# Forging robot arm

**Who needs it and why**
- Drop forges still load presses with people standing beside billets at 1,200 °C. They want a floor-standing, six-axis robot arm with tongs to do it.
- We are a specialist robot builder. Dealers install and service our machines.
- Volume: 300 a year.

**What it must do**
- Carry 210 kg on the tool flange, tongs included.
- Reach 2,700 mm from the base's axis to the wrist centre.
- Work all round the base, with no blind sector.
- Turn at 75°/s or more at base, shoulder and elbow, and 90°/s or more at the wrist.
- Roll a billet 300° and tip it 110°, either way.
- Return to a position within ±0.5 mm.
- Hold billets 300 to 350 mm long, up to 120 mm across and 30 kg. The dies leave only their ends free.
- Keep hold of the billet if an air hose bursts.

**Limits**
- Mass with tongs: 1,700 kg at most, for the dealers' 2 t lifting gear.
- The base and its sockets stand within a 1.2 m square centred on the base's axis.
- Scale, radiant heat and spray: IP65.
- If the drives fail at full speed, mechanical stops must catch the loaded arm at base, shoulder and elbow.

**What it connects to**
- Tools to ISO 9409-1-160-6-M10.
- Our existing cabinet: 400 V servo amplifiers, 24 V brake supply, position data over one RS-422 link.
- Two switched air lines at 6 bar.

**Making and service**
- The volume does not carry permanent metal moulds for our own parts.
- Two fitters and one crane build each robot.
- A dealer's technician must be able to exchange the wrist as one unit on site.

# The design

## What the load asks of the shoulder

The worst case is the arm stretched level. The flange is then 1,250 + 1,100 + 230 = 2,580 mm from the shoulder axis, which itself stands 350 mm ahead of the base's axis. The payload alone asks 2,060 N × 2.58 m = 5.3 kN m. With the arm's own weight I estimate 12.4 kN m. A 36 N m motor through a ratio of 211 gives 7.6 kN m before losses, and I rate the axis at 6.0. It needs help.

A coil spring could give it. The help has to rise from 25 to 39 kN over about 260 mm, which means 720 mm of total deflection and ½ × 39 kN × 0.72 m = 14 kJ. At about 250 J/kg that is 56 kg of spring steel. A nitrogen cylinder does the same with 1.5 litres of gas. Its 63 mm piston and 36 mm rod leave 2,100 mm² of ring area, so 188 bar pulls with 39.5 kN. On a lever of 218 mm that is 8.6 kN m. That leaves the drive 3.8 with the arm level, and an estimated 4.7 at most over its travel.

## Where the motors sit

A parallelogram would move the elbow motor down to the column. The motor weighs 25 kg and sits 1.25 m out, so that saves 0.3 kN m of 12.4, and the extra rod and bearings eat into it. The motor stays on the elbow.

The three wrist motors weigh 11.3 kg each. In the wrist they would load the elbow with 34 kg × 9.81 × 1.1 m = 0.37 kN m and sit beside the billet. Behind the elbow they balance part of the forearm. Three concentric shafts carry their drive forward: a 60 mm tube for A4, a 42 mm tube for A5 and a 25 mm shaft for A6. Toothed belts drive the two tubes; the middle motor drives the centre shaft directly. Mitre gears and one belt in each cheek of the fork take A5 and A6 on.

## Gears, torque and speed

With no encoders on the outputs, position hangs on the reducers. At 2.93 m from the base's axis, three arcminutes of lost motion, common in a planetary gearbox, would be 2.6 mm. I take cycloidal reducers on all six axes.

- **A1:** 4.8 kN m rated, 12 peak. The reducer's bearings take 29 kN m of tilt. The level arm gives about 12.4 + 7.0 kN × 0.35 m = 14.9.
- **A3:** the payload asks 2,060 N × 1.33 m = 2.7 kN m and the wrist about 0.8, against 4.8 rated.
- **A5:** the payload at the flange asks 2,060 N × 0.23 m = 0.47 kN m, against 1.3 rated. A4 needs no more with the wrist bent square, and has 1.5.
- **A6:** a 30 kg billet hangs about 0.22 m off the axis and asks 0.06 kN m, against 0.8.

At 3,000 rpm the main axes turn at about 85°/s and A4, the slowest wrist axis, at 100.

The wrist's output screws hold by friction. At A6, twelve M10 at 45 kN on a 78 mm circle hold 12 × 45 × 0.039 × 0.15 = 3.2 kN m, over a peak of 2.0. A5 has the least in hand, 12 × 35 × 0.058 × 0.15 = 3.65 over 3.0; a torque wrench's scatter can eat that, so it needs dowels or closer tightening.

## More than a full turn at the base

A base with no blind sector needs over 360°, and I give it ±185°. A fixed dog meeting a fixed lug can never allow that, because their widths come off 360°. So the stop trails. A forked dog on the column pushes two buffers, set back to back on a loose ring, until they meet one of two lugs on the base. The fork passes over the lugs' fins.

Polyurethane takes about 5 J/cm³ squeezed by half. Each A1 buffer is 80 mm across with 70 mm of polyurethane: 352 cm³, or 1.8 kJ. A2 has blocks of 2.0 kJ at most, not counting their steel plates, and A3 buffers of 0.6 kJ. Estimated runaway energies are 4.5, 3.7 and 1.0 kJ, so a crash squeezes them beyond half and they are changed afterwards. That is no sure catch for a loaded arm: before release the polyurethane must grow to 1,130 cm³ in the A1 pair, which share the blow, 930 at A2 and 250 at A3, enough for a quarter more than these energies. Its seats must be redrawn to suit, and the A1 dog and lugs cut back so that the axis keeps its ±185°. None of this is in the model yet: it still has the smaller buffers, their seats and the uncut dog and lugs.

## Castings and mass

At 300 a year without metal moulds, the large shells are cored sand castings with a few millimetres of stock on the machined faces. Base, column and link arm are ductile iron. Forearm, wrist root, fork and swing housing are aluminium A356; in iron they would weigh 2.6 times as much, out where the shoulder has to lift them.

The drum, the box lids and the hose brackets are laser-cut sheet or plate. Shafts are turned, with ground seats. Reducers, motors, bearings, belts, mitre gears, seals and buffers are bought.

## Tongs for hot billets

The jaws open to 365 mm and shut to 292. A 63 mm cylinder at 6 bar pushes with 1,870 N, and levers of 175 and 165 mm make that 2 kN on the billet's ends. At a friction of 0.3, 30 kg needs 0.5 kN. Both stainless jaws also have a toe under the billet. A lock valve in the cylinder's own port traps the air if a hose bursts. A 10 mm phenolic barrier separates the tongs from the wrist.

## Cables and hoses

The motor and data boxes stand at the rear of the base, between two feet. A board in the data box reads all six resolvers and sends them over RS-422. Inside the drum a 1,500 mm cable loop takes up A1. From there a conduit climbs the link's outer face. Clamps and conduit flanges are split, so the cable set goes in with its motor plugs on.

The air hoses end at a rotary feed-through at the tool flange, so A6 does not wind them up.

## Building it and changing the wrist

The fitters bolt the A1 and A2 reducers into the column and join the base with its stop ring. Motors, link, forearm and counterbalance follow, then cables, covers and tongs. The counterbalance is charged once it is pinned. The main gears run in oil and the wrist's in fluid grease.

The wrist is built on the bench with its three shafts. To exchange it, the technician takes off the tongs and hoses, slips the two belts off their motor pulleys, opens a split guard and removes sixteen M8 screws. The shafts leave with the wrist. Their pulleys are 82 mm across and pass the elbow pinion, whose waist is cut to 22 mm for them, with 3 mm to spare.

## Check against the brief

- **Payload, 210 kg:** to be tested. With its centre at the flange, the static torque is within every drive's rating by calculation. The tongs put it further ahead, and A2 to A5 have yet to be worked out for that.
- **Reach, 2,700 mm:** met, 2,701.
- **No blind sector:** met by the axis' travel, 370° in all; the cable loop's life at its ends is to be tested.
- **Speed:** met by ratio and motor speed, 85°/s at the slowest main axis and 100 at the wrist.
- **Roll and tip:** met by the axes' travel, ±350° and ±125°; the hoses' life is to be tested.
- **±0.5 mm:** to be tested.
- **Billets:** 292 to 365 mm between the jaws, but the open toes clear a 350 mm billet by only 5 mm in all. If that is its cold length, 1,200 °C adds about as much, so the lever must open wider. The buyer has yet to confirm that the dies leave room for the toes, up to 28 mm under an end; grip on hot scale to be tested.
- **Burst hose:** lock valve fitted; to be tested.
- **Mass, 1,700 kg:** met. The budget is 1,312 kg, but the parts as drawn add up to an estimated 1,485.
- **1.2 m square:** met; the sockets reach furthest, 522 mm from the axis.
- **IP65:** to be tested. It doesn't cover radiant heat: the temperature of the wrist's seals, grease and hoses is still to be calculated.
- **Runaway stops:** not met with the present buffers, which are too small by calculation at all three axes; the larger ones are to be tested.
- **Tool face, cabinet and air:** tool face and air met, with six M10 on a 160 mm circle and two inlets. The cabinet's amplifiers must be checked for 22 A at A2, and its link for the board's protocol.
- **Wrist exchange:** met by layout; to be tried on the first robot.
- **Two fitters, one crane:** not shown; the lifts have to be planned.

Weak spots still open:
- The A1 cable loop bends to about 85 mm, where 7.5 diameters of the A2 cable are 109. It needs a cable made for that bend or a wider loop, then a life test.
- Over the whole of A4 the hoses twist by almost a full turn each way. Hoses and outer conduit also bend tightly at the ends of A2 to A5. Swivels must take the twist, and longer runs or guides ease the bends.
- Two heavy places in the forearm casting may shrink; the foundry has to prove their feeding.

design.py (build123d, millimetres) builds the pieces and their assembly, and ends with product, the parts list, where each made piece names the folder of its shop programs. Part 1 of 6:

FILE: design.py
"""Six-axis forging robot, 210 kg payload and 2700 mm reach, with a tong gripper."""
import functools
import math
from bisect import bisect
from collections import defaultdict
from itertools import accumulate
from typing import NamedTuple

from build123d import *


# ---------------------------------------------------------------- axes and pose
SHOULDER_X, SHOULDER_Z = 350, 750
LINK_LENGTH = 1250
ELBOW_DROP = 55
FOREARM_LENGTH = 1100
FLANGE_REACH = 230
POSE = {"A1": 45, "A2": -61, "A3": 101.5, "A4": 64, "A5": -93, "A6": -43}
LIMITS = {"A1": (-185, 185), "A2": (-146, 0), "A3": (-119, 155), "A4": (-350, 350), "A5": (-125, 125), "A6": (-350, 350)}
OVERRUN = {"A1": 2, "A2": 1, "A3": 2, "A5": 2}  # degrees from a software limit to its buffer
STOCK = 4  # on cast faces that are machined
PLAY, WIDE_PLAY = 0.04, 0.12  # a spigot's clearance in its bore: close, and in a casting's large seats
TIGHT, SNUG, TRACK = 0.02, 0.02, 0.01  # interference of a needle cup (N6) and of a shaft in a bearing; a needle track under size (h6)
BUSH_FIT, BUSH_BORE = 0.05, 0.08  # a bronze bush's oversize outside and inside: pressed in, it runs with 0.07 on its pin
SLEEVE_FIT, SEAL_FIT, RUBBER_FIT, BOND = 0.08, 0.3, 3, 0.02  # oversize of a sleeve, a shaft seal and a plug in a cast hole; play for retaining compound
BACKLASH = 0.15  # taken off each gear's teeth
DIAMOND = (1.2, 0.9)  # diagonals of a diamond pin's head, in diameters: its hole may lie 0.14 nearer or further

# Each link's frame: x along the link, y along its hinge.
COLUMN = Pos(0, 0, 0)
BASE = Rot(0, 0, -POSE["A1"])
SHOULDER = Pos(SHOULDER_X, 0, SHOULDER_Z)
LINK = SHOULDER * Rot(0, POSE["A2"], 0)
FOREARM = LINK * Pos(LINK_LENGTH, 0, 0) * Rot(0, POSE["A3"], 0) * Pos(0, 0, -ELBOW_DROP)
FORK = FOREARM * Pos(FOREARM_LENGTH, 0, 0) * Rot(POSE["A4"], 0, 0)
SWING = FORK * Rot(0, POSE["A5"], 0)
TOOL = SWING * Pos(FLANGE_REACH, 0, 0) * Rot(POSE["A6"], 0, 0)

WAYS = {"+X": (1, 0, 0), "-X": (-1, 0, 0), "+Y": (0, 1, 0), "-Y": (0, -1, 0), "+Z": (0, 0, 1), "-Z": (0, 0, -1)}
PITCH = {3: 0.5, 4: 0.7, 5: 0.8, 6: 1, 8: 1.25, 10: 1.5, 12: 1.75, 14: 1.5, 16: 2, 18: 1.5, 20: 2.5, 24: 3}  # M14 and M18 are fine port threads
CLEAR = {3: 3.4, 4: 4.5, 5: 5.5, 6: 6.6, 8: 9, 10: 11, 12: 13.5, 16: 17.5, 20: 22, 24: 25}  # ISO 273
HEAD = {3: (5.5, 2.5), 4: (7, 3), 5: (8.5, 4), 6: (10, 5), 8: (13, 6), 10: (16, 8), 12: (18, 10), 16: (24, 14), 20: (30, 17)}  # ISO 4762 head and key
POINT, JIG_POINT = 0.18, 0.3  # length of a 140 and of a 118 degree drill point, in diameters


def facing(way, x=0, y=0, z=0):
    """The plane through a point that looks along one of the axes."""
    return Plane((x, y, z), x_dir=WAYS["+Y" if "X" in way else "+X"], z_dir=WAYS[way])


def polar(r, angle):
    return r * math.cos(math.radians(angle)), r * math.sin(math.radians(angle))


def ring(circle, count, start=0.0):
    return [polar(circle / 2, start + 360 * k / count) for k in range(count)]


def corners(w, h):
    return [(i * w / 2, j * h / 2) for i in (-1, 1) for j in (-1, 1)]


def pair(distance):
    return [(-distance / 2, 0), (distance / 2, 0)]


CENTRE = [(0, 0)]


class Seat(NamedTuple):
    """A round machined face on a plane, cleared to a height. A fit has a lead-in at that height; an island stays standing."""
    plane: Plane
    d: float
    height: float
    fit: bool = False
    island: float = 0
    lead: float = 0.8


class Flat(NamedTuple):
    """A rectangular machined face or pocket."""
    plane: Plane
    w: float
    h: float
    height: float
    corner: float = 0


class Holes(NamedTuple):
    """A pattern of holes under a plane: drilled, tapped or reamed."""
    plane: Plane
    points: list
    d: float
    depth: float
    kind: str = "drill"
    point: float = POINT


class Groove(NamedTuple):
    """A circlip's groove in a bore, from a plane upward."""
    plane: Plane
    d: float
    width: float


class Round(NamedTuple):
    """A turned piece from z = 0: steps (diameter, where it ends) outside and inside, and grooves (root diameter, start, width)."""
    outside: list
    inside: list = ()
    grooves: list = ()
    edge: float = 0.5
    threads: list = ()  # outside or not, diameter, pitch, from, to
    leads: list = ()  # long chamfers: the step's diameter, which of its ends, depth, length


class Motor(NamedTuple):
    flange: float
    body: float
    length: float
    pilot: float
    circle: float
    screw: int
    shaft: float
    shaft_length: float
    key: tuple  # DIN 6885: width, height over the shaft
    ear: float = 16
    back: float = 60  # its two sockets from its rear
    slide: float = 0  # each way, in slotted screw holes
    plug: int = 23  # the thread of its power socket


class Reducer(NamedTuple):
    """From the seat of its flange at z = 0, the output toward +z. Bolt patterns are (circle, count, thread)."""
    body: float
    flange: float
    thick: float
    rear: float
    out: float
    carrier: float
    case_bolts: tuple
    out_bolts: tuple
    module: float = 0
    pin: float = 0
    throw: float = 0
    sink: float = 0  # of the output screws' heads, where they pass through the carrier
    dowels: tuple = ()  # diameter, length, circle, angles


def bolt_ring(bolts):
    return ring(bolts[0], bolts[1], 180 / bolts[1])


def dowel_places(rv):
    return [polar(rv.dowels[2] / 2, angle) for angle in rv.dowels[3]]


def spot_faces(holes, d, height, sink=0):
    return [Seat(Plane(holes.plane.location * Pos(u, v, -sink)), d, height) for u, v in holes.points]


def port(plane, thread, depth, passage=0, clear=14):
    """A spot-faced tapped port, with a passage drilled on into the room behind it."""
    return [Seat(plane, thread + 12, clear), Holes(plane, CENTRE, thread, depth, "tap")] + [Holes(plane, CENTRE, 10, passage)] * bool(passage)


def notch(plane, d=8, point=POINT):
    """The cone that a gauge cartridge's pin drops into at its axis' zero."""
    return Holes(plane, CENTRE, d, 0.3, point=point)


# ---------------------------------------------------------------- bought drives
MAIN_MOTOR = Motor(192, 176, 290, 180, 215, 12, 32, 58, (10, 3))
A2_MOTOR = MAIN_MOTOR._replace(length=316, back=66, plug=40)  # the next stack length of the same frame
BELT_SET = 2.5  # how far the A4 and A5 motors slide each way to take their belts on and tension them
WRIST_MOTOR = Motor(130, 126, 240, 110, 145, 8, 20, 50, (6, 2.5), slide=BELT_SET)
MOTOR_PLUG_SIZES = {23: (28, 54, 12, 1), 40: (46, 90, 16, 1.5)}  # by thread: across, length, depth in its socket, pitch
SOCKET_BORES = {23: 20, 40: 34}
SOCKET_ROOM = 10  # from a plug to the motor's side and to its middle
MOTOR_CAP, MOTOR_FLUTE_D = (34, 5), 14  # the cap over the shaft's rear end; the grooves along the corners
SHOULDER_RV = Reducer(400, 520, 30, -70, 60, 340, (484, 24, 16), (260, 18, 20), 2.5, 14, 2.8, dowels=(20, 50, 484, (165, 195)))
ELBOW_RV = Reducer(300, 365, 25, -25, 105, 248, (334, 24, 12), (196, 18, 16), 2, 10, 2)
A4_RV = Reducer(190, 232, 14, -46, 60, 150, (212, 16, 8), (120, 16, 10), sink=16)
A5_RV = Reducer(184, 224, -14, -14, 60, 146, (204, 16, 8), (116, 12, 10), sink=16)
A6_RV = Reducer(158, 190, 12, -58, 32, 124, (174, 12, 8), (78, 12, 10))  # its output screws go into steel: at 45 kN each they hold 3.2 kN m, over a peak of 2.0
A5_HEAD_SINK = 8.5  # the A5 case screws lie under the cover's rim
# The M10 output screws of A4 and A5 go two diameters into the castings. At 35 kN each their joints slip at 5.0 and 3.6 kN m, over peaks of 3.4 and 3.0.
RING_PINS = 42
PINION_TEETH, PLANET_TEETH, PINION_SHIFT = 12, 60, 0.4
MAIN_RATIO = 1 + RING_PINS * PLANET_TEETH / PINION_TEETH
WRIST_RATIO = {"A4": 179, "A5": 161, "A6": 97}
BELT_PITCH, BELT_WIDTH, PULLEY_TEETH, PULLEY_WIDTH = 5, 25, 48, 30  # HTD 5M
CHEEK_PULLEY_WIDTH, CHEEK_PULLEY_HUB, BELT_BACK = 25, 3, 1.75
CHEEK_BELTS = {"A5": (825, 24.4), "A6": (620, 38.4)}  # length, and how far its roller stands off the line of the pulleys
ROLLER_D, ROLLER_H, ROLLER_SINK, ROLLER_THROW = 40, 27, 6, 5  # the eccentric takes up or gives 2 mm of belt
PULLEY_HUB, PULLEY_SCREW = 20, 10  # a motor pulley's hub, and its set screw from the end; the belt pulls 40 from the flange, on a shaft of 50
BEVEL_MODULE, BEVEL_FRONT, BEVEL_BACK = 2.5, 30, 58  # mitre gears; both faces from the apex
SMALL_KEY, TUBE_KEY = (6, 6, 20, 3.5), (8, 5, 22, 2.5)  # DIN 6885: width, height, length, depth in the shaft
CIRCLIPS = {16: (15.2, 1, 2.2, 3.7), 20: (19, 1.2, 2.6, 4), 25: (23.9, 1.2, 3, 4.4), 40: (37.5, 1.75, 4.4, 6), 58: (55, 2, 5.6, 7.3)}  # DIN 471: groove, thickness, back, lugs
BORE_CLIP = (75, 2.5, 6.4, 7.8)  # the same of DIN 472 for a 72 bore
KEY_ROOM = 0.3  # over a key's back
# The buffers take 5 J a cm3 when squeezed by half. A crash that no drive brakes squeezes them further, and they are changed after it.
BUFFER_D, BUFFER_H = 56, 50  # at A3
BLOCK_BUFFER, BLOCK_SCREWS, BUFFER_LUG_T = (68, 100, 72), [(10, -30), (10, 30)], 44  # at A2: along the link, across it, high
LUG_GUSSET_T, LUG_GUSSET_H, LUG_GUSSET_ROOT = 24, 100, -56  # on the rear A2 buffer's lug, whose root the way in for the A1 motor narrows
WRIST_BUFFER_D, WRIST_BUFFER_H = 30, 10
PLUG_THREAD, GAUGE_THREAD, AIR_THREAD = 18, 14, 14  # the main axes run in oil, the wrist's gears in fluid grease NLGI 00
ZEROS = {"A1": -40, "A2": -90, "A3": 90, "A4": 0, "A5": 0, "A6": 0}  # where each gauge cartridge stands over its notch in the next link
GAUGE_PINS = {"Short gauge cartridge": 13, "Gauge cartridge": 28, "Long gauge cartridge": 74}  # the pin's tip under the seat; the gauge pushes it up to 12 further
GAUGE_REACH, GAUGE_HOLDER_W, GAUGE_HOLDER_T, GAUGE_HOLDER_SCREWS = 64, 22, 12, pair(16)  # at A4 and A6

# ---------------------------------------------------------------- base
FOOT_REACH, FOOT_WIDTH, FOOT_H = 500, 186, 50
FOOT_ANGLE, ANCHOR_CIRCLE = 45, 920  # the connector boxes stand between two feet, so that every anchor is open from above
ANCHORS = [p for side in (-1, 1) for p in ring(ANCHOR_CIRCLE, 4, FOOT_ANGLE + side * 7.5)]  # eight M24
PEDESTAL_Z, PEDESTAL_PLATE, FLOOR_UNDER = 170, 32, 16  # the floor ring, 22 thick, takes the tilt from the pedestal to the feet
TROUGH_Z = 38
# The trailing stop lets A1 turn more than once round: the column's dog pushes two buffers, back to back on a ring, until they meet a lug of the base.
STOP_SPIGOT, STOP_RING_D, STOP_RING_T, STOP_RING_Z, STOP_TRAVEL = 370, 412, 20, 156, 63
STOP_BUFFER_D, STOP_BUFFER_H, STOP_BUFFER_AT, PADDLE_T, PADDLE_ROOT = 80, 85, (249, 140), 25, 208
STOP_REACH = PADDLE_T / 2 + STOP_BUFFER_H
STOP_LUG_R, STOP_LUG_HALF, FIN_R, FIN_Z, FIN_ROOM, STOP_DRAFT = (205, 286), 34, (256, 280), (116, 158), 4, 1.2
DOG_R, DOG_H, DOG_FLANGE = (220, 302), 80, 25
DOG_ROOF = DOG_H + FIN_Z[0] - FIN_Z[1]
DOG_LEAD = STOP_TRAVEL + 180 - LIMITS["A1"][1] - OVERRUN["A1"]  # degrees from the dog's middle to that of the buffers that it pushes
DRAIN_Z, DRAIN_ANGLE, DRAIN_TUBE_D = 100, -122, 14  # A1's oil runs out through the pedestal, behind the right drum half
DRAIN_TUBES = {"Drain tube": 240, "Short drain tube": 210}  # at A1 and A2
GLIDE_R, GLIDE_T, GLIDE_ARC, GLIDE_MIDDLES = (294, 348), 3, 96, (14, 111)  # the two sheets that the cable loop slides on
GLIDE_SCREWS = [polar(GLIDE_R[0] + 9, a) for a in (-44, 0, 44)]
DRUM_R, DRUM_TOP = 394, 367
DRUM_T, WEAR_STRIP_T, WEAR_STRIP_Z = 3, 5, (110, 360)  # the A1 cable loop leans on a strip inside the drum
DRUM_SEAM, DRUM_END = 0.25, 147.75  # degrees from the base's front
DRUM_SCREWS, DRUM_SCREW_Z, DRUM_HOLE = (6.5, 51.5, 96.5, 141.5), 60, 7
WALL_X, WALL_T, WALL_W = -400, 22, 424  # the wall that carries the connector boxes
BOX_W, BOX_H, BOX_DEPTH, BOX_WALL, BOX_Y, BOX_Z = 184, 190, 78, 7, 100, 175
BOX_SCREWS, BOX_RADII = corners(BOX_W - 26, BOX_H - 26), (12, 6)
SLEEVE_D, SLEEVE_L = 14, 16  # they limit the gaskets' squeeze, and keep a box on the base when its lid is off
LID_T, GASKET_SHEET, GASKET_T = 5, 6, 4  # closed-cell EPDM, free and squeezed: it follows the cast wall
SEAL_SHEET, SEAL_T = 1.2, 1  # the sockets' flat gaskets, free and squeezed, and the sealing washers
LID_HOLE = 3.6  # for M3, the smallest that the laser cuts in the lid
BOARD_W, BOARD_H, BOARD_T, BOARD_LIFT, BOARD_UP = 134, 80, 1.6, 10, 22
BOARD_SCREWS = corners(BOARD_W - 10, BOARD_H - 10)
POWER_WINDOW, POWER_SCREWS = (112, 60), corners(132, 50)
SCREEN_PLATE, SCREEN_LIFT, SCREEN_SPACER_BORE = (146, 66, 3), 36, 12  # behind the power socket; each motor cable's screen ends all round in a gland here
EMC_THREAD, EMC_FLATS, EMC_HEIGHT, EMC_NUT_H = 20, 23, 20, 3
DATA_SOCKET_AT, AIR_INLETS = (0, -50), [(-25, -58), (25, -58)]
EARTH_STUD, EARTH_RING_Z, LOCK_WASHER_T = (40, 60), 5.9, 0.7  # the ring terminal lies between two locked nuts
FRAME_EARTH = (42, 76)  # the base's own earth screw, in the motor box
LOOP_R, LOOP_START, FLOOR_PAD_Z = 330, -52, 40  # the cable loop in the drum; its two clamps stand over each other at the middle of the travel
CONDUIT_D, LOOP_D, HOSE_D, LEAD_D, BRANCH_D = 47, 43, 21, 30, 26.5  # bores that grip, some tenths under what lies in them
MAIN_CABLE, WRIST_CABLE = (4, 13, 17), (1.5, 9.5, 9)  # mm2 of the four power cores, diameter, amps with the motor holding its full torque
BRAKE_CORE = 0.5  # mm2
MOTOR_CABLES = dict(zip(POSE, (MAIN_CABLE, (6, 14.5, 22), MAIN_CABLE, *[WRIST_CABLE] * 3)))
RESOLVER_CABLE_D, AIR_TUBE_D, CABLE_WAY_D, ENTRY_T = 6.8, 10, 130, 12
CLIP_REACH, UNION_H = 36, 30
LOOP_CLAMP = (92, 30, 58, 72)  # length, width, height, screw centres

# ---------------------------------------------------------------- column
SKIRT_X = -55
SKIRT = [(0, 371), (464, 376), (470, 381), (470, 390), (464, 395), (400, 397), (380, 403), (0, 407)]  # radius, height
DECK_Z, CEILING_Z = 409, 383
FLARE, FLARE_T, WELL_Z = [(219, 330), (262, CEILING_Z)], 34, 364  # the cone from the A1 gear room to the tub's floor, its level thickness, and the well in it
A1_SEAT = facing("-Z", z=PEDESTAL_Z + SHOULDER_RV.out)
A2_SEAT = facing("-Y", SHOULDER_X, -20, SHOULDER_Z)
POCKET_FLOOR, ADAPTER_SEAT, BOSS_BACK, MOTOR_SEAT = -100, -122, -152, -180  # from a shoulder reducer's seat
ADAPTER_BOLTS = (270, 8, 8)
COWL = [(278, 50), (284, 44), (286, -20), (282, -140), (274, -215), (250, -285), (212, -320), (178, -328)]  # radius, from the A2 seat
COLUMN_WALL, TUB_FLOOR_Z = 10, CEILING_Z + 26  # the floor, 26 thick, takes the tilt from the walls to the A1 seat
TUB = [(385, -450, 370, -186, 328), (450, -468, 445, -148, 307), (535, -490, 500, -129, 303), (650, -510, 500, -128, 303),
       (800, -515, 440, -128, 298), (1060, -515, 380, -128, 288)]  # z, rear, front, near side, far side
TUB_RIM_Z, TUB_RIM_SLOPE = 880, 22
RIBS = [(470, 400, 245), (560, 415, 240), (650, 420, 232)]  # z and half axes of the far flank's ribs
FRONT_WEB, FRONT_WEB_Y = [(370, 392), (398, 392), (610, 540), (520, 550), (420, 480)], (-84, -70)  # from the skirt to the front buffer's lug
COWL_RIDGE = facing("+Y", SHOULDER_X + 219, 0, SHOULDER_Z - 171)  # it runs out of that lug along the cowl
BALANCER_Y, PIVOT_X, PIVOT_Z = -195, -460, 665
PIVOT_D, PIVOT_DEPTH = 50, 70
PIVOT_WEB, PIVOT_WEB_Z = [(-530, -140), (-180, -140), (-370, -40), (-450, 170), (-530, 170)], (PIVOT_Z - 55, PIVOT_Z - 35)  # under the counterbalance's boss
PIVOT_HAUNCH = [(-530, -140), (30, -140), (-530, -72)]  # over that web the near wall thickens inward toward the boss
SADDLE_R, SADDLE_TOP = 283, 640  # under the link's hub the cowl's rim runs on into the near wall
RISER_ANGLE, BULKHEAD_ANGLES = -73, (-89, -95)  # where conduit and air pass the skirt
A1_GAUGE = facing("+Z", *polar(423, -118), 396)
A1_NOTCH = Plane(Rot(0, 0, ZEROS["A1"]) * A1_GAUGE.offset(-32).location)  # on top of the base's wall
TUB_HOLE, TUB_HOLE_D, GROMMET_WALL = (-312, -70), 72, 10
CONDUIT_FLANGE, CONDUIT_FLANGE_T, CONDUIT_SCREWS = 104, 28, corners(80, 80)
FLANGE_DRAW = 30  # the two screws that draw its halves together, from the middle
SIDE_COVER, SIDE_COVER_SIZE, SIDE_WINDOW, SIDE_COVER_SCREWS = facing("-Y", -315, -168, 478), (316, 126, 3), (250, 90), corners(290, 100)
WASHER_T = 2  # ISO 7093, under the screws that bear on plastic

# ---------------------------------------------------------------- link arm
LINK_ROWS = [(0, 166, 136, 400), (110, 187, 136, 446), (300, 188, 136, 458), (480, 182, 138, 458), (700, 176, 176, 458),
             (900, 174, 232, 458), (1100, 176, 246, 458), (1240, 168, 252, 446)]  # x, half width, inner and outer side from the middle plane
LINK_FACE, LINK_CROWN = 440, 1500
LINK_EDGE = [(-260, 150), (-15, 285), (170, 400), (290, LINK_FACE), (1120, LINK_FACE), (1270, 412), (1480, 322)]  # x, outer side
LINK_WALL, HUB_WALL = 9, 12
LINK_HOLLOW = (85, LINK_LENGTH - 110)  # the core reaches this far round both hubs, and leaves no solid corners beside them
HUB_R, HUB_FLANGE_R, HUB_T, SCOOP_R = 180, 228, 32, 164
ELBOW_HUB_R, ELBOW_SCOOP_R = 188, 171
HUB_DISH = 18  # the round recess inside each hub's ring of screws
LINK_SCREW = Holes(facing("-Y", 324, -LINK_FACE - 2, -49), CENTRE, 6, 14, "tap")  # a spare fixing under the lower clamp
LUG_X, LUG_Z, LUG_R, EAR_T, EAR_GAP, LUG_PIN_D = -22, 226, 54, 28, 54, 40
SHOULDER_HORN, HORN_END = (290, 290 + BLOCK_BUFFER[0], -94, -18), 8  # x and z limits of the lug that meets the A2 buffers, and its end in y
HORN_ROOT = [(-100, 68, 76), (-142, 84, 116), (-156, 84, 124), (-250, 18, 150)]  # y, length, width: the horn flares into the wall and runs out in a bulkhead
HORN_WEB_T, HORN_WINDOW, HORN_WINDOW_Y = 14, (78, 132), -346  # the bulkhead, and the half axes and middle of the core's way through it
A2_GAUGE = facing("+X", SHOULDER_HORN[1], -15, sum(SHOULDER_HORN[2:]) / 2)
ELBOW_HORN = (191, 191 + BUFFER_D, -4, 66)  # the same at A3, measured back from the elbow
ELBOW_HORN_END = -156
A3_BUFFER_Y = ELBOW_HORN_END - BUFFER_D / 2
CLAMP_PAD, CLAMP_HALF, CLAMP_W = 444, 36, 164
LOWER_CLAMP, UPPER_CLAMP = (470, 98, corners(72, 140)), (905, 32, [(0, -70), (0, 70)])  # x, length, screws
CLAMP_BORES = [(-30, CONDUIT_D), (16, HOSE_D), (44, HOSE_D)]

# ---------------------------------------------------------------- forearm
ARM_REAR, ARM_NOSE, ARM_WALL, ARM_END_WALL = -215, 538, 12, 24
ARM_ROWS = [(ARM_REAR - 10, -240, 236, 112, 5), (-110, -232, 300, 130, 3.4), (0, -190, 295, 135, 2.9), (100, -152, 250, 135, 2.6),
            (340, -126, 175, 128, 2.2), (480, -123, 134, 124, 2), (ARM_NOSE + 10, -122, 123, 122, 2)]  # x, bottom, top, half width, fullness
A3_SEAT = facing("-Y", 0, -140, ELBOW_DROP)
A3_MOTOR_SEAT = facing("+Y", 0, 140, ELBOW_DROP)
A3_POCKET = -54  # from the A3 seat
A3_SEAL = facing("+Y", 0, -62, ELBOW_DROP)  # the seal goes in from the motor's side, against a shoulder
NOSE_SPIGOT, NOSE_BORE, NOSE_WALL = 124, 110, 28
NOSE_SCREWS, NOSE_DOWEL, NOSE_WASHER_T = ring(160, 12, 15), [(100, 0)], 2.5
MOTOR_PITCH, PLATE_T, PLATE_W, PLATE_ENDS = 160, 22, 190, (-230, 84)  # the plate carries the A5 and A6 motors
PLATE_SCREWS = [(u, v) for u, _ in pair(160) for v in (-170, -60, 55)]
A4_STEP, A4_STEP_Z = 12, -88  # the A4 motor sits on a step of the casting, one belt further in than the others
PLATE_DOWELS = pair(160)
TOP_PAD = facing("+Z", 5, 0, 304)
TOP_SCREWS = corners(60, 50)
ARM_CLAMP, POST_H = facing("-Y", 300, -122, 125), 78
LEAD_CLIPS = [(facing("-Y", -100, -116, 250), 80), (facing("+Y", -80, 122, 225), 180)]  # seat and turn
SIDE_PAD, SIDE_SCREWS, BRACKET_T = facing("-Y", 372, -132, 40), [(0, -30), (0, 40)], 5
BRACKET_CLAMP = Pos(120, 0, BRACKET_T) * Rot(0, 0, 40)  # the hose guide, from the side pad: both hoses pass clear of the conduit flange's posts
ARM_BAND = (278, 18, 22, 3)  # the rib round the forearm: x on the axis, lean, width, height
HATCHES, HATCH_D = [facing("+Y", *p) for p in ((-140, 130, -110), (-150, 128, 160), (190, 136, 40))], 64  # fingers guide the belts on through the rear two
HOLDER_AT, HOLDER_T = (102, -110, 480), 8  # the twin clamp that the braided hoses hang from
TWIN_CLAMP = (96, 30, 40, 76, 30)  # length, width, height, screw centres, hose centres
GUIDE_BORE = 26  # the hoses slide and turn in the lower block, so that their whole hanging length takes the twist of A4

# ---------------------------------------------------------------- wrist
A4_SEAT = facing("+X", 676)
FORK_REAR = A4_SEAT.origin.X + A4_RV.out - FOREARM_LENGTH
CHEEK_IN, CHEEK_OUT, CHEEK_R, TAIL_R = 93, 122, 112, 75
LONG_CHEEK_R = 119  # a wall runs all round the A5 reducer's flange, and the long cover seals on it
CHEEK_RELIEF = 99  # behind their rings the cheeks stand back from the swing housing's nose
COVER_H, COVER_ROOM, COVER_RIM, COVER_CAP = 41, 35, 21, 46
FORK_ROWS = [(FORK_REAR - 10, 110, 110, 2), (-335, 116, 108, 2.5), (-280, 119, 98, 4), (-200, 119, 88, 5), (-110, 119, 86, 5)]  # x, half width, half height, fullness
GUARD_D, GUARD_W, GUARD_GAP, GUARD_SCREW_R = 226, 30, 1, 104  # split, so that it comes off the screws that free the wrist
THROAT, THROAT_ANGLE, THROAT_BUFFER = -122, 133, 85  # the wedge's tip, its faces, and the A5 buffers along them
A5_APEX, A6_APEX = -288, -187.5
CARTRIDGE_D, CARTRIDGE_SEAT, CARTRIDGE_SCREWS = 85, 109, ring(99, 4)
A5_SEAT, A6_SEAT = facing("+Y", y=-CHEEK_OUT - A5_RV.thick), facing("+X", 168)
A5_OUT_SCREWS = [polar(A5_RV.out_bolts[0] / 2, 48 + 24 * k) for k in range(A5_RV.out_bolts[1])]  # they leave room for the A6 bevel gear
SWING_R, SWING_HALF, SWING_NOSE_R = 108, 89, 96
HINGE_BEARING_Y, HINGE_SEAL_W = 63, 12  # a shaft seal outside the bearing shuts the A6 gear room
ISO_CIRCLE, ISO_RECESS, ISO_RIM = 160, 100, 200  # ISO 9409-1-160-6-M10
ISO_SCREWS, ISO_DOWEL = ring(ISO_CIRCLE, 6), [polar(ISO_CIRCLE / 2, -90)]
A5_BELT_X, A4_BELT_X = -212, -178
CENTRE_SHAFT_X, MIDDLE_TUBE_X = -114, ARM_REAR - 12  # rear ends

# ---------------------------------------------------------------- counterbalance
# 1.5 litres of nitrogen, round the rod and round the liner, pull the rod in: 25 kN at the filling pressure of 120 bar with the link upright,
# 39 kN at 188 bar with it level (215 in a fast stroke). That is 8.6 kN m of the 12.4 that arm and payload ask there, and leaves the A2 drive
# 4.7 at most of its rated 6.0. A tenth of a litre of oil goes in with the gas and wets the seals
EYE_D, EYE_W, EYE_FLAT = 170, 124, 54
JACKET_D, JACKET_BORE, JACKET_END = 120, 100, 412
PISTON_D, PISTON_L, ROD_D, GLAND_THREAD, GLAND_X = 63, 40, 36, 104, 378  # the piston clears the gland even with the A2 buffer squashed flat
ROD_EYE_R, ROD_EYE_W, ROD_EYE_SHANK, ROD_LENGTH, ROD_THREAD = 42, 44, 75, 415, 30  # the eye floats 5 each way between the cast ears
EYE_BEARING, LUG_SHIM = (62, 22, 28), 3  # GE 40: outside, widths of its rings; the shims under the circlip are picked to suit the casting
VALVE_X, VALVE_H, VALVE_CAP_DEPTH = 428, 86, 20
VALVE_LEAN = 12  # toward the column, so that the link stays off the valve through the rear buffer's stroke
CHROME = 0.015  # on the rod, which is ground under size for it
GAS_WAY_R = 38.5  # the gland's drilling from the filling valve

# ---------------------------------------------------------------- gripper
# The tongs open to 365 and shut to 292. At 6 bar they press with 2 kN on the ends of a billet 300 to 350 long and up to 120 across:
# four times what 30 kg need by friction, and both toes reach under it.
FEED_L, FEED_RING_L, FEED_D, FEED_HUB = 40, 25, 226, 184  # the rotary air feed-through behind the plate, which keeps A6 from winding up the hoses
FEED_TURN, FEED_PIN_R, FEED_PIN_D, TORQUE_ARM_T = -45, 124, 12, 5
FEED_INLETS, FEED_OUTLETS = [facing("-Y", x, -15, FEED_RING_L / 2) for x in (-156, -128)], [(-70, 70), (70, 70)]
GRIP_PLATE_D, BARRIER_T, GRIP_PLATE_T = 236, 10, 15
NECK_D, NECK_BORE, NECK_END = 76, 60, 415
NECK_X = BARRIER_T + GRIP_PLATE_T
RIB_T, RIB_END, RIB_R = 8, 160, 112
JAW_W, JAW_T, FIXED_JAW_X, JAW_TIP = 70, 40, 170, -305
HEAD_X, HEAD_T, HEAD_SIZE, HEAD_END, HEAD_W, HEAD_TOP, HEAD_BOTTOM = 400, 20, 108, 540, 76, 45, -85
LEVER_PIVOT, LEVER_T, LEVER_ARM, LEVER_OPEN = (508, -50), 25, 175, 26
JAW_START, JAW_LENGTH, JAW_FACE = 70, 215, 8  # down the lever from its pivot, and beyond it
JAW_CROWN, JAW_TOE = (-2, -165), (-30, -224)  # the crown bears on the middle of the billet's end at every opening
COLLARS, COLLAR = (262, 335), Round([(88, 30)], [(NECK_D + 0.1, 30)], edge=1)
RAM_PIVOT, RAM_D, RAM_BORE, RAM_BODY, RAM_STROKE, RAM_PIN_D = (62, 112), 74, 63, (38, 240), 80, 16
LUG_T, CLEVIS_W = 20, 44
ROD_CLEVIS_GAP, REAR_CLEVIS_GAP = 20.6, 21.5  # the lever is milled to thickness, the lug is plate as rolled

# ---------------------------------------------------------------- turned pieces
ADAPTER = Round([(288, 14), (250 - WIDE_PLAY, 72)], [(190, 40), (60, 56), (72, 66), (MAIN_MOTOR.pilot, 72)], edge=1)
PINION = Round([(55, 21), (50, 60), (24, 83), (SHOULDER_RV.module * (PINION_TEETH + 2 + 2 * PINION_SHIFT), 104)], [(MAIN_MOTOR.shaft, 54), (0, 104)], leads=[(55, 21, 2, 6)])
# The elbow's has a waist, which the wrist's pulleys pass when it is drawn out.
ELBOW_PINION = Round([(50, 62), (36, 108), (22, 162), (35, 208), (20, 227), (ELBOW_RV.module * (PINION_TEETH + 2 + 2 * PINION_SHIFT), 248)], [(MAIN_MOTOR.shaft, 55), (0, 248)],
                     leads=[(35, 208, 2, 6)])
PINION_KEYWAY, PINION_SCREW = 46, 30
WRIST_ROOT = Round([(NOSE_SPIGOT - WIDE_PLAY, 5), (244, 30), (232, 143)], [(NOSE_BORE, 38), (A4_RV.body, 143)], edge=1)
CENTRE_SHAFT = Round([(20 - BOND, 28.5), (25 - TRACK, 968.5), (20 - BOND, 997)])  # held at two places in front, it first whirls at 1.6 times its top speed
MIDDLE_TUBE = Round([(40 + SNUG, 46), (40 - TRACK, 72), (42, 963), (40 - BOND, 998)], [(32, 145), (31, 978), (32 - TIGHT, 998)], edge=0.3)
OUTER_TUBE = Round([(58 - BOND, PULLEY_WIDTH), (60, 851.8), (58 - PLAY / 2, 907)], [(47 - TIGHT, 20), (45, 907)], [(55, 902, 2.15)], edge=0.3)  # groove to DIN 471
CENTRE_KEYS, MIDDLE_KEYS, OUTER_KEYS, CROSS_KEYS = (14, 983), (30, 982), (15, 880), (18, 110)
COUPLING = Round([(30, 125)], [(20, 125)], edge=1)
CARTRIDGE = Round([(CARTRIDGE_D - PLAY / 2, 51), (112, 59), (60, 64)], [(42, 12), (35, 52), (42, 64)], leads=[(CARTRIDGE_D - PLAY / 2, 0, 2, 4.5)])
CROSS_SHAFT = Round([(20, 128)], grooves=[(19, 2.7, 1.3), (19, 124, 1.3)])  # grooves to DIN 471
TOOL_FLANGE = Round([(ISO_RIM, 34)], [(A6_RV.carrier, 4), (40, 26), (ISO_RECESS, 34)], edge=1)
REAR_EYE = Round([(EYE_D, EYE_W)], [(58, EYE_W - 14), (80, EYE_W)], edge=3)  # 14 of metal stay between the counterbore and the weld
# The jacket is bevelled for its weld and relieved behind it; the liner's seal lies 50 from the heat.
JACKET = Round([(JACKET_D, JACKET_END - EYE_FLAT)], [(102, 30), (JACKET_BORE, 336), (GLAND_THREAD, JACKET_END - EYE_FLAT)], edge=1,
               threads=[(False, GLAND_THREAD, 2, JACKET_END - EYE_FLAT, 339)], leads=[(JACKET_D, 0, 6, 5)])
LINER = Round([(74, 40), (JACKET_BORE - 0.1, 64), (74, 349), (69.9, 355.8)], [(PISTON_D, 355.8)], [(95.2, 50, 4)], leads=[(PISTON_D, 355.8, 1.2, 4)])
GLAND = Round([(JACKET_BORE - 0.1, 17), (GLAND_THREAD, 34), (JACKET_D, 67), (84, 79)], [(84, 26), (70, 32), (46, 40), (ROD_D + 0.3, 46), (40, 72), (46, 79)],
              [(95.2, 4, 4), (101, 30, 4)], threads=[(True, GLAND_THREAD, 2, 17, 30)])  # inside: gas way, liner, rod seal, land, guide bush, wiper
PISTON = Round([(PISTON_D - 0.6, PISTON_L)], [(24, 28), (28, PISTON_L)], [(60, 4, 5.8), (53, 17, 6.3), (60, 30, 5.8)], threads=[(False, 24, PITCH[24], PISTON_L, 0)])
PISTON_ROD = Round([(24, 28), (28 - PLAY, PISTON_L), (ROD_D - PLAY, PISTON_L + ROD_LENGTH), (24, PISTON_L + ROD_LENGTH + ROD_THREAD)],
                   grooves=[(20, 23, 5), (24.8, 33, 2.8), (20, PISTON_L + ROD_LENGTH, 6)], edge=1, leads=[(ROD_D - PLAY, PISTON_L + ROD_LENGTH, 1.4, 4)],
                   threads=[(True, 24, PITCH[24], 0, 23), (True, 24, PITCH[24], PISTON_L + ROD_LENGTH + ROD_THREAD, PISTON_L + ROD_LENGTH + 6)])
PIVOT_PIN = Round([(PIVOT_D - PLAY, PIVOT_DEPTH + EYE_W - 13.6), (76, PIVOT_DEPTH + EYE_W - 4)], [(CLEAR[16], 172), (28, PIVOT_DEPTH + EYE_W - 4)], edge=1)
LUG_PIN = Round([(LUG_PIN_D - PLAY, 116 + LUG_SHIM), (64, 122 + LUG_SHIM)], [(0, 118 + LUG_SHIM), (32, 122 + LUG_SHIM)], [(37.5, 4.15, 1.85)], edge=1)  # groove to DIN 471
LEVER_PIN = Round([(25 - PLAY, HEAD_W + 5), (36, HEAD_W + 10)], grooves=[(23.9, 3.7, 1.3)])  # groove to DIN 471
RAM_PIN = Round([(RAM_PIN_D - PLAY, CLEVIS_W + 4), (24, CLEVIS_W + 8)], grooves=[(15.2, 2.9, 1.1)])  # groove to DIN 471
POST = Round([(16, POST_H)], [(CLEAR[8], POST_H)])


# ================================================================ shapes and features that many pieces share
def rod(plane, d, z0, z1, d1=None):
    """A cylinder, or with d1 a cone, along a plane's normal."""
    return Solid.make_cone(d / 2, d1 / 2, z1 - z0, plane.offset(z0)) if d1 else Solid.make_cylinder(d / 2, z1 - z0, plane.offset(z0))


def tube(d, bore, z0, z1):
    return spun(Plane.XY, [(bore / 2, z0), (d / 2, z0), (d / 2, z1), (bore / 2, z1)])


def block(x0, x1, y0, y1, z0, z1, radius=0):
    box = Solid.make_box(x1 - x0, y1 - y0, z1 - z0, Plane((x0, y0, z0)))
    return box.fillet(radius, box.edges()) if radius else box


def shape(points, radius=0):
    face = Face(Wire.make_polygon(points))
    return face.fillet_2d(radius, face.vertices()) if radius else face


def oblong(w, h, radius=0):
    return shape([(-w / 2, -h / 2), (w / 2, -h / 2), (w / 2, h / 2), (-w / 2, h / 2)], radius)


def sector(radii, half, inset=0):
    """A piece of a ring, half degrees to each side of +x, both ends set back by an inset."""
    inner, outer = ([polar(r, side * (half - math.degrees(math.asin(inset / r)))) for side in (-1, 0, 1)] for r in radii)
    return Face(Wire([Edge.make_three_point_arc(*outer), Edge.make_line(outer[2], inner[2]), Edge.make_three_point_arc(*inner[::-1]), Edge.make_line(inner[0], outer[0])]))


def sector_pad(radii, half, inset, z0, z1, level):
    """A cast piece of a ring that narrows toward z1, and has its sizes at a level between."""
    grown = [(z, (level - z) * math.tan(math.radians(STOP_DRAFT))) for z in (z0, z1)]
    return Solid.make_loft([Pos(0, 0, z) * sector((radii[0] - g, radii[1] + g), half, inset - g).outer_wire() for z, g in grown], ruled=True)


def spun(plane, points, radius=0):
    """A profile of (radius, height) revolved about a plane's normal, its corners rounded."""
    face = shape(points)
    if radius:
        face = face.fillet_2d(radius, [v for v in face.vertices() if v.X > 0])
    return plane.location * Solid.revolve(Rot(0, 0, 7) * (Plane.XZ * face), 360, Axis.Z)


def prism(plane, face, z0, z1):
    return Solid.extrude(plane.offset(z0) * face, plane.z_dir * (z1 - z0))


def pad(plane, w, h, z0, z1, radius=8, draft=3):
    """A cast pad, w by h at its top z1, that widens toward z0."""
    grow = 2 * abs(z1 - z0) * math.tan(math.radians(draft))
    outlines = [plane.offset(z) * oblong(a, b, radius).outer_wire()
                for z, a, b in ((z0, w + grow, h + grow), (z1, w, h))]
    return Solid.make_loft(outlines, ruled=True)


def pear(r0, distance, r1):
    """The outline round a circle at the origin and another on -x."""
    a = 90 + math.degrees(math.asin((r0 - r1) / distance))
    (x0, y0), (x1, y1) = polar(r0, a), polar(r1, a)
    x1 -= distance
    return Wire([Edge.make_three_point_arc((x0, -y0), (r0, 0), (x0, y0)), Edge.make_line((x0, y0), (x1, y1)),
                 Edge.make_three_point_arc((x1, y1), (-distance - r1, 0), (x1, -y1)), Edge.make_line((x1, -y1), (x0, -y0))])


def section(x, y0, y1, z0, z1, above, below, mid, slope):
    """The outline across X, widest at height mid. Fullness above and below: 2 an ellipse, 6 nearly square. Both halves lean in by the draft."""
    y, half, edges = (y0 + y1) / 2, (y1 - y0) / 2, []
    for high, power in ((z1 - mid, above), (z0 - mid, below)):
        lean = slope * abs(high)
        turns = [k * math.pi / 400 for k in range(401)]
        rise = [abs(math.sin(t)) ** (2 / power) if 0 < k < 400 else 0 for k, t in enumerate(turns)]
        fine = [(y + (half - lean * r) * math.copysign(abs(math.cos(t)) ** (2 / power), math.cos(t)), mid + high * r) for t, r in zip(turns, rise)]
        run = [0, *accumulate(math.dist(a, b) for a, b in zip(fine, fine[1:]))]
        spots = [(bisect(run, s := run[-1] * k / 12) - 1, s) for k in range(1, 12)]
        points = [fine[0], *([a + (b - a) * (s - run[i]) / (run[i + 1] - run[i]) for a, b in zip(fine[i], fine[i + 1])] for i, s in spots), fine[-1]]
        ways = [Vector(0, -lean, way * high).normalized() * (run[-1] / 12) for way in (1, -1)]
        edges.append(Edge.make_spline([Vector(x, *p) for p in points], ways, parameters=list(range(13)), scale=False))
    return Wire(edges)


def hull(rows, at=Plane.XY, wall=0, draft=1.5, count=14):
    """A smooth solid along X through rows (x, y0, y1, z0, z1, fullness above, fullness below, mid); with a wall, the room inside it."""
    rows = [(x, y0 + wall, y1 - wall, z0 + wall, z1 - wall, *rest) for x, y0, y1, z0, z1, *rest in rows]
    steps = [b[0] - a[0] for a, b in zip(rows, rows[1:])]
    rates = [[(v - u) / h for u, v in zip(a, b)] for a, b, h in zip(rows, rows[1:], steps)]
    slopes = [rates[0], *([2 * p * q / (p + q) if p * q > 0 else 0 for p, q in zip(a, b)] for a, b in zip(rates, rates[1:])), rates[-1]]
    outlines = []
    for i in range(count):
        s, k = i * sum(steps) / (count - 1), 0
        while k < len(steps) - 1 and s > steps[k]:
            s, k = s - steps[k], k + 1
        t, h = s / steps[k], steps[k]
        row = [(1 + 2 * t) * (1 - t) ** 2 * a + t * (1 - t) ** 2 * h * p + t * t * (3 - 2 * t) * b + t * t * (t - 1) * h * q
               for a, b, p, q in zip(rows[k], rows[k + 1], slopes[k], slopes[k + 1])]
        outlines.append(at * section(*row, math.tan(math.radians(draft))))
    return Solid.make_loft(outlines)


def pilot(holes):
    """The drill under a pattern, and the depth of its full diameter."""
    if holes.kind == "tap":
        return round(holes.d - PITCH[holes.d] + 0.01, 1), holes.depth + 3 * PITCH[holes.d]
    return (holes.d - 0.2, holes.depth + (holes.point == POINT)) if holes.kind == "ream" else (holes.d, holes.depth)  # in a jig the reamer goes to the bottom


def cut(*solids):
    add(list(solids), mode=Mode.SUBTRACT)


def machine(features):
    """Cuts seats, flats, grooves and holes from the piece that is being built."""
    drills = []
    for f in features:
        if isinstance(f, Flat):
            cut(prism(f.plane, oblong(f.w, f.h, f.corner), 0, f.height))
        elif isinstance(f, Groove):
            cut(rod(f.plane, f.d, 0, f.width))
        elif isinstance(f, Seat):
            wall = [(f.d / 2, f.height - f.lead), (f.d / 2 + f.lead + 0.2, f.height + 0.2)] if f.fit and f.lead else [(f.d / 2, f.height)]
            cut(spun(f.plane, [(f.island / 2, 0), (f.d / 2, 0), *wall, (f.island / 2, wall[-1][1])]))
        else:
            d, depth = pilot(f)
            sized = [(f.d / 2, -f.depth), (d / 2, -f.depth)] if f.kind != "drill" else []
            hole = spun(Plane.XY, [(0, 1), (f.d / 2, 1), *sized, (d / 2, -depth), (0, -depth - f.point * d)])
            drills += [f.plane.location * Pos(u, v) * hole for u, v in f.points]
    if drills:
        cut(*drills)


def contour(steps, edge, side, leads=()):
    """The (radius, z) points of a turned piece's outside (side 1) or inside (-1), its sharp edges chamfered."""
    points, start = [], 0
    for k, (d, end) in enumerate(steps):
        for z, way, other in ((start, 1, k - 1), (end, -1, k + 1)):
            rise = side * (d - steps[other][0]) / 2 if 0 <= other < len(steps) else 2 * edge
            c = min(edge, rise / 2) if d and rise > 0.8 else 0
            c, length = next((lead[2:] for lead in leads if lead[:2] == (d, z)), (c, c))
            points += [(d / 2 - side * c, z), (d / 2, z + way * length)][::way] if c > 0 else [(d / 2, z)]
        start = end
    return points


def turn(piece):
    """Adds a turned piece to what is being built."""
    inside = piece.inside or [(0, piece.outside[-1][1])]
    profile = shape(contour(piece.outside, piece.edge, 1, piece.leads) + contour(inside, min(piece.edge, 1), -1, piece.leads)[::-1])
    revolve(Plane.XZ * profile, Axis.Z)
    for root, z, width in piece.grooves:
        cut(tube(max(d for d, _ in piece.outside) + 2, root, z, z + width))


def make_turned(piece):
    with BuildPart() as part:
        turn(piece)
    return part.part


def involute(module, teeth, shift, r):
    """Half a tooth's angle at a radius, in radians."""
    pitch, pressure = module * teeth / 2, math.radians(20)
    at = math.acos(min(pitch * math.cos(pressure) / r, 1))
    return (module * (math.pi / 2 + 2 * shift * math.tan(pressure)) - BACKLASH) / (2 * pitch) + math.tan(pressure) - pressure - math.tan(at) + at


@functools.cache
def gear_outline(module, teeth, shift=0.0, over=0.0):
    """A spur gear's face with a tooth on +x; its tips run on by over where a turned blank trims them."""
    pitch = module * teeth / 2
    root, tip = pitch + module * (shift - 1.25), pitch + module * (shift + 1) + over
    first = max(root, pitch * math.cos(math.radians(20)))
    flank = [(r, math.degrees(involute(module, teeth, shift, r))) for r in (first, first + 0.4 * (tip - first), tip)]
    edges, foot, step = [], flank[0][1], 360 / teeth
    for k in range(teeth):
        up, down = ([polar(r, k * step + side * a) for r, a in flank] for side in (-1, 1))
        edges += [Edge.make_three_point_arc(*up), Edge.make_line(up[2], down[2]), Edge.make_three_point_arc(*down[::-1])]
        gap = [polar(root, k * step + foot), polar(root, (k + 1) * step - foot)]
        gap = [down[0], *gap, polar(first, (k + 1) * step - foot)] if first > root else gap
        edges += [Edge.make_line(a, b) for a, b in zip(gap, gap[1:])]
    return Face(Wire(edges))


def keyway_reach(bore, key):
    return bore / 2 + (key[1] - key[3] if len(key) > 2 else key[1]) + KEY_ROOM


def hub_keyway(bore, key, z0, z1):
    cut(block(0, keyway_reach(bore, key), -key[0] / 2, key[0] / 2, z0, z1))


def key_seats(d, key, places):
    """The floors of a shaft's keyways, on its +x side."""
    return [Plane((d / 2 - key[3], 0, z), x_dir=(0, 0, 1), z_dir=(1, 0, 0)) for z in places]

def make_keyed_shaft(piece, d, key, places):
    with BuildPart() as shaft:
        turn(piece)
        with BuildSketch(*key_seats(d, key, places)):
            SlotOverall(key[2], key[0])
        extrude(amount=key[1], mode=Mode.SUBTRACT)
    return shaft.part


# ================================================================ base
BOX_SEATS = [Plane((WALL_X, side * BOX_Y, BOX_Z), x_dir=(0, -1, 0), z_dir=(-1, 0, 0)) for side in (-1, 1)]  # motor box, data box
FLOOR_CLAMP = Plane(Rot(0, 0, LOOP_START) * Pos(LOOP_R, 0, FLOOR_PAD_Z))
BASE_BOLTS = Holes(facing("-Z", z=PEDESTAL_Z - PEDESTAL_PLATE), bolt_ring(SHOULDER_RV.out_bolts), CLEAR[20], PEDESTAL_PLATE + 1)
ANCHOR_HOLES = Holes(facing("+Z", z=FOOT_H - 3), ANCHORS, CLEAR[24], FOOT_H)
BASE_DRAIN = facing("-Z", z=PEDESTAL_Z - PEDESTAL_PLATE)
DRAIN_WAY = Plane(Rot(0, 0, DRAIN_ANGLE) * facing("+X", z=DRAIN_Z).location)
GLIDE_HOLES = [Holes(Plane(Rot(0, 0, a) * Pos(0, 0, TROUGH_Z)), GLIDE_SCREWS, 6, 12, "tap") for a in GLIDE_MIDDLES]
SLEEVE_DEPTH = (SLEEVE_L - GASKET_T) / 2
STOP_LUG_ANGLE = STOP_TRAVEL + STOP_LUG_HALF
DRUM_HOLES = [Holes(Plane(Rot(0, 0, side * a) * facing("+X", DRUM_R, 0, DRUM_SCREW_Z).location), CENTRE, 6, 12, "tap") for side in (1, -1) for a in DRUM_SCREWS]
BASE_CUTS = [
    Seat(facing("-Z"), 2 * FOOT_REACH + 60, 10),
    Seat(BASE_BOLTS.plane, 300, 12), Seat(facing("+Z", z=PEDESTAL_Z + 5), 460, 12), Seat(facing("+Z", z=PEDESTAL_Z), SHOULDER_RV.carrier, 5, True), BASE_BOLTS,
    Holes(BASE_DRAIN, CENTRE, PLUG_THREAD, 16, "tap"), Holes(BASE_DRAIN, CENTRE, 10, PEDESTAL_PLATE + 1),
    Seat(facing("+Z", z=STOP_RING_Z), STOP_RING_D + 4, STOP_RING_T + 1, island=STOP_SPIGOT), Holes(DRAIN_WAY.offset(226), CENTRE, DRAIN_TUBE_D + 2, 32), *GLIDE_HOLES,
    *spot_faces(ANCHOR_HOLES, 46, 8), ANCHOR_HOLES, Holes(facing("+Z", z=FOOT_H), ring(ANCHOR_CIRCLE, 2, FOOT_ANGLE), 20, FOOT_H + 1, "ream"),
    Seat(FLOOR_CLAMP, 100, 36), Holes(FLOOR_CLAMP, pair(LOOP_CLAMP[3]), 8, 15, "tap"),
    *[Holes(seat, BOX_SCREWS, 8, WALL_T + 2, "tap") for seat in BOX_SEATS], *[Holes(seat, BOX_SCREWS, SLEEVE_D, SLEEVE_DEPTH, point=JIG_POINT) for seat in BOX_SEATS],
    Holes(BOX_SEATS[0], [FRAME_EARTH], 6, 13, "tap"), Seat(A1_NOTCH, 44, 6), notch(A1_NOTCH),
    *DRUM_HOLES]


def stop_lug():
    """A shoulder on the pedestal and the floor, with the fin on it."""
    (inner, outer), (root, top) = FIN_R, FIN_Z
    with BuildPart() as lug:
        add(sector_pad(STOP_LUG_R, STOP_LUG_HALF, STOP_REACH, TROUGH_Z - 8, top, STOP_BUFFER_AT[1] - STOP_BUFFER_D / 2))
        cut(spun(Plane.XY, [(0, root), (inner - 4, root), (inner - 1, root + 3), (inner, top), (0, top)]),
            spun(Plane.XY, [(DRUM_R, root), (outer + 4, root), (outer + 1, root + 3), (outer, top), (DRUM_R, top)]))
    return lug.part


@functools.cache
def base_body():
    with BuildPart() as body:
        trough = [(DRUM_R - 18, 74), (DRUM_R - 20, 62), (DRUM_R - 44, TROUGH_Z), (262, TROUGH_Z)]  # the cable loop lies here
        add(spun(Plane.XY, [(0, -STOCK), (414, -STOCK), (411, 41), (DRUM_R + 0.1, 44), (DRUM_R - 0.5, 74), *trough,
                            (244, 50), (198, 150), (194, PEDESTAL_Z + 9), (0, PEDESTAL_Z + 9)]))
        cut(pad(facing("-Z", WALL_X + 45), 120, WALL_W - 30, -80, -38, 4))
        with PolarLocations(0, 4, FOOT_ANGLE):
            add(pad(facing("+Z", (FOOT_REACH + 356) / 2), FOOT_REACH - 362, FOOT_WIDTH, -STOCK, FOOT_H, 24))
        cut(spun(Plane.XY, trough))
        # The wall for the connector boxes, and its returns to the drum's ends
        add(pad(facing("+Z", WALL_X + 7), 18, WALL_W - 12, -STOCK, DRUM_TOP, 5, 1))
        add(pad(facing("+Z", WALL_X + 45), 80, WALL_W - 28, -STOCK, TROUGH_Z))
        loop_room = rod(Plane.XY, 2 * (DRUM_R - WEAR_STRIP_T), 0, DRUM_TOP, 2 * DRUM_R + 4)
        add(pad(facing("+Z", WALL_X + 31, WALL_W / 4), 54, WALL_W / 2 - 20, -STOCK, DRUM_TOP - 2, 4, 1) - loop_room)  # it leads the loop's bend from the drum on to the wall
        for side in (-1, 1):
            add(pad(facing("+Z", WALL_X + 31, side * (WALL_W / 2 - 14)), 54, 12, -STOCK, DRUM_TOP - 2, 4, 1) - loop_room)
            add(Rot(0, 0, side * STOP_LUG_ANGLE) * stop_lug())
        add(pad(FLOOR_CLAMP, 92, 32, -12, STOCK))
    return body.part


def base_room():
    floor = PEDESTAL_Z - PEDESTAL_PLATE - STOCK
    with BuildPart() as room:
        add(spun(Plane.XY, [(0, -30), (384, -30), (386, -STOCK + 1), (384, FLOOR_UNDER - 8), (376, FLOOR_UNDER), (252, FLOOR_UNDER), (230, 43),
                            (190, floor - 10), (178, floor), (104, floor), (94, floor + 20), (34, floor + 20), (24, floor), (0, floor)]))
        add([Rot(0, 0, side * STOP_LUG_ANGLE) * sector_pad((STOP_LUG_R[0] - 2, STOP_LUG_R[1] - 20), STOP_LUG_HALF - 6, STOP_REACH - 8, 0, FIN_Z[0] - 26, FIN_Z[0]) for side in (-1, 1)])
        relief = spun(Plane.XY, [(346, -STOCK), (398, -STOCK), (397, 22), (391, 29), (372, 31), (346, 6)]) & sector_pad((330, 420), 27, 0, -10, 40, 0)
        add([Rot(0, 0, a) * relief for a in (-90, 0, 90)])  # the rim is hollow between the feet, but for under the wall
        with PolarLocations(286, 4, 32):  # drain windows in the drum's floor
            add(rod(Plane.XY, 43, FLOOR_UNDER - 6, 60, 38))
    return room.part


def wall_core():
    """The flat seat of the connector boxes, and their two cable ways."""
    with BuildPart() as core:
        add(block(WALL_X - 20, WALL_X, -WALL_W / 2 - 6, WALL_W / 2 + 6, FOOT_H + 6, DRUM_TOP + 6))
        add([rod(seat, CABLE_WAY_D, -WALL_T - 30, 0) for seat in BOX_SEATS])
    return core.part


def make_base():
    with BuildPart() as base:
        add(base_body())
        cut(base_room(), wall_core())
        machine(BASE_CUTS)
    return base.part


def stop_ring_outline():
    with BuildSketch() as outline:
        Circle(STOP_RING_D / 2)
        Rectangle(PADDLE_ROOT, 2 * PADDLE_T, align=(Align.MIN, Align.CENTER))
        Circle(STOP_SPIGOT / 2 + 0.5, mode=Mode.SUBTRACT)
    return outline.sketch


PADDLE_HOLES = [Holes(facing("+Z", z=PADDLE_T), [STOP_BUFFER_AT], 12, PADDLE_T + 4, "tap")]


def stop_paddle_outline():
    with BuildSketch() as outline:
        with Locations(STOP_BUFFER_AT):
            Circle(STOP_BUFFER_D / 2)
        with Locations((PADDLE_ROOT, STOP_RING_Z)):
            Rectangle(STOP_BUFFER_D / 2, STOP_RING_T, align=Align.MIN)
    return outline.sketch


DOG_SCREWS = [polar(SHOULDER_RV.case_bolts[0] / 2, k * 180 / SHOULDER_RV.case_bolts[1]) for k in (-3, -1, 1, 3)]
DOG_BOLTS = Holes(facing("+Z", z=DOG_FLANGE), DOG_SCREWS, CLEAR[16], DOG_FLANGE + 1)
DOG_DOWELS = Holes(facing("-Z"), [(-x, y) for x, y in dowel_places(SHOULDER_RV)], SHOULDER_RV.dowels[0], SHOULDER_RV.dowels[1] / 2, "ream")
DOG_CUTS = [Flat(facing("-Z", DOG_R[0]), 400, 500, 8), *spot_faces(DOG_BOLTS, 26, DOG_H), DOG_BOLTS, DOG_DOWELS]


def stop_dog_body():
    """From the reducer's flange downward. Only its two ends have prongs."""
    roof, inner, outer = DOG_ROOF, FIN_R[0] - FIN_ROOM, FIN_R[1] + FIN_ROOM
    with BuildPart() as body:
        add(sector_pad(DOG_R, DOG_LEAD, STOP_REACH, -3, DOG_H, A1_SEAT.origin.Z - SHOULDER_RV.thick - STOP_BUFFER_AT[1] - STOP_BUFFER_D / 2))
        cut(spun(Plane.XY, [(inner - 1, DOG_H), (inner, roof + 3), (inner + 3, roof), (outer - 3, roof), (outer, roof + 3), (outer + 1, DOG_H)]))
        cut(prism(Plane.YZ, shape([(-72, DOG_H), (-46, roof - 6), (46, roof - 6), (72, DOG_H)]), 0, DRUM_R))
    return body.part


def make_stop_dog():
    with BuildPart() as dog:
        add(stop_dog_body())
        machine(DOG_CUTS)
    return dog.part


def glide_outline():
    with BuildSketch() as outline:
        add(sector(GLIDE_R, GLIDE_ARC / 2))
        with Locations(*GLIDE_SCREWS):
            Circle(3.5, mode=Mode.SUBTRACT)
    return outline.sketch


def make_wear_strip():
    with BuildPart() as strip:
        with BuildSketch(Plane.XZ.rotated((0, 0, DRUM_SEAM))):
            with Locations((DRUM_R - WEAR_STRIP_T, WEAR_STRIP_Z[0])):
                Rectangle(WEAR_STRIP_T - 0.1, WEAR_STRIP_Z[1] - WEAR_STRIP_Z[0], align=Align.MIN)
        revolve(axis=Axis.Z, revolution_arc=DRUM_END - DRUM_SEAM)
    return strip.part
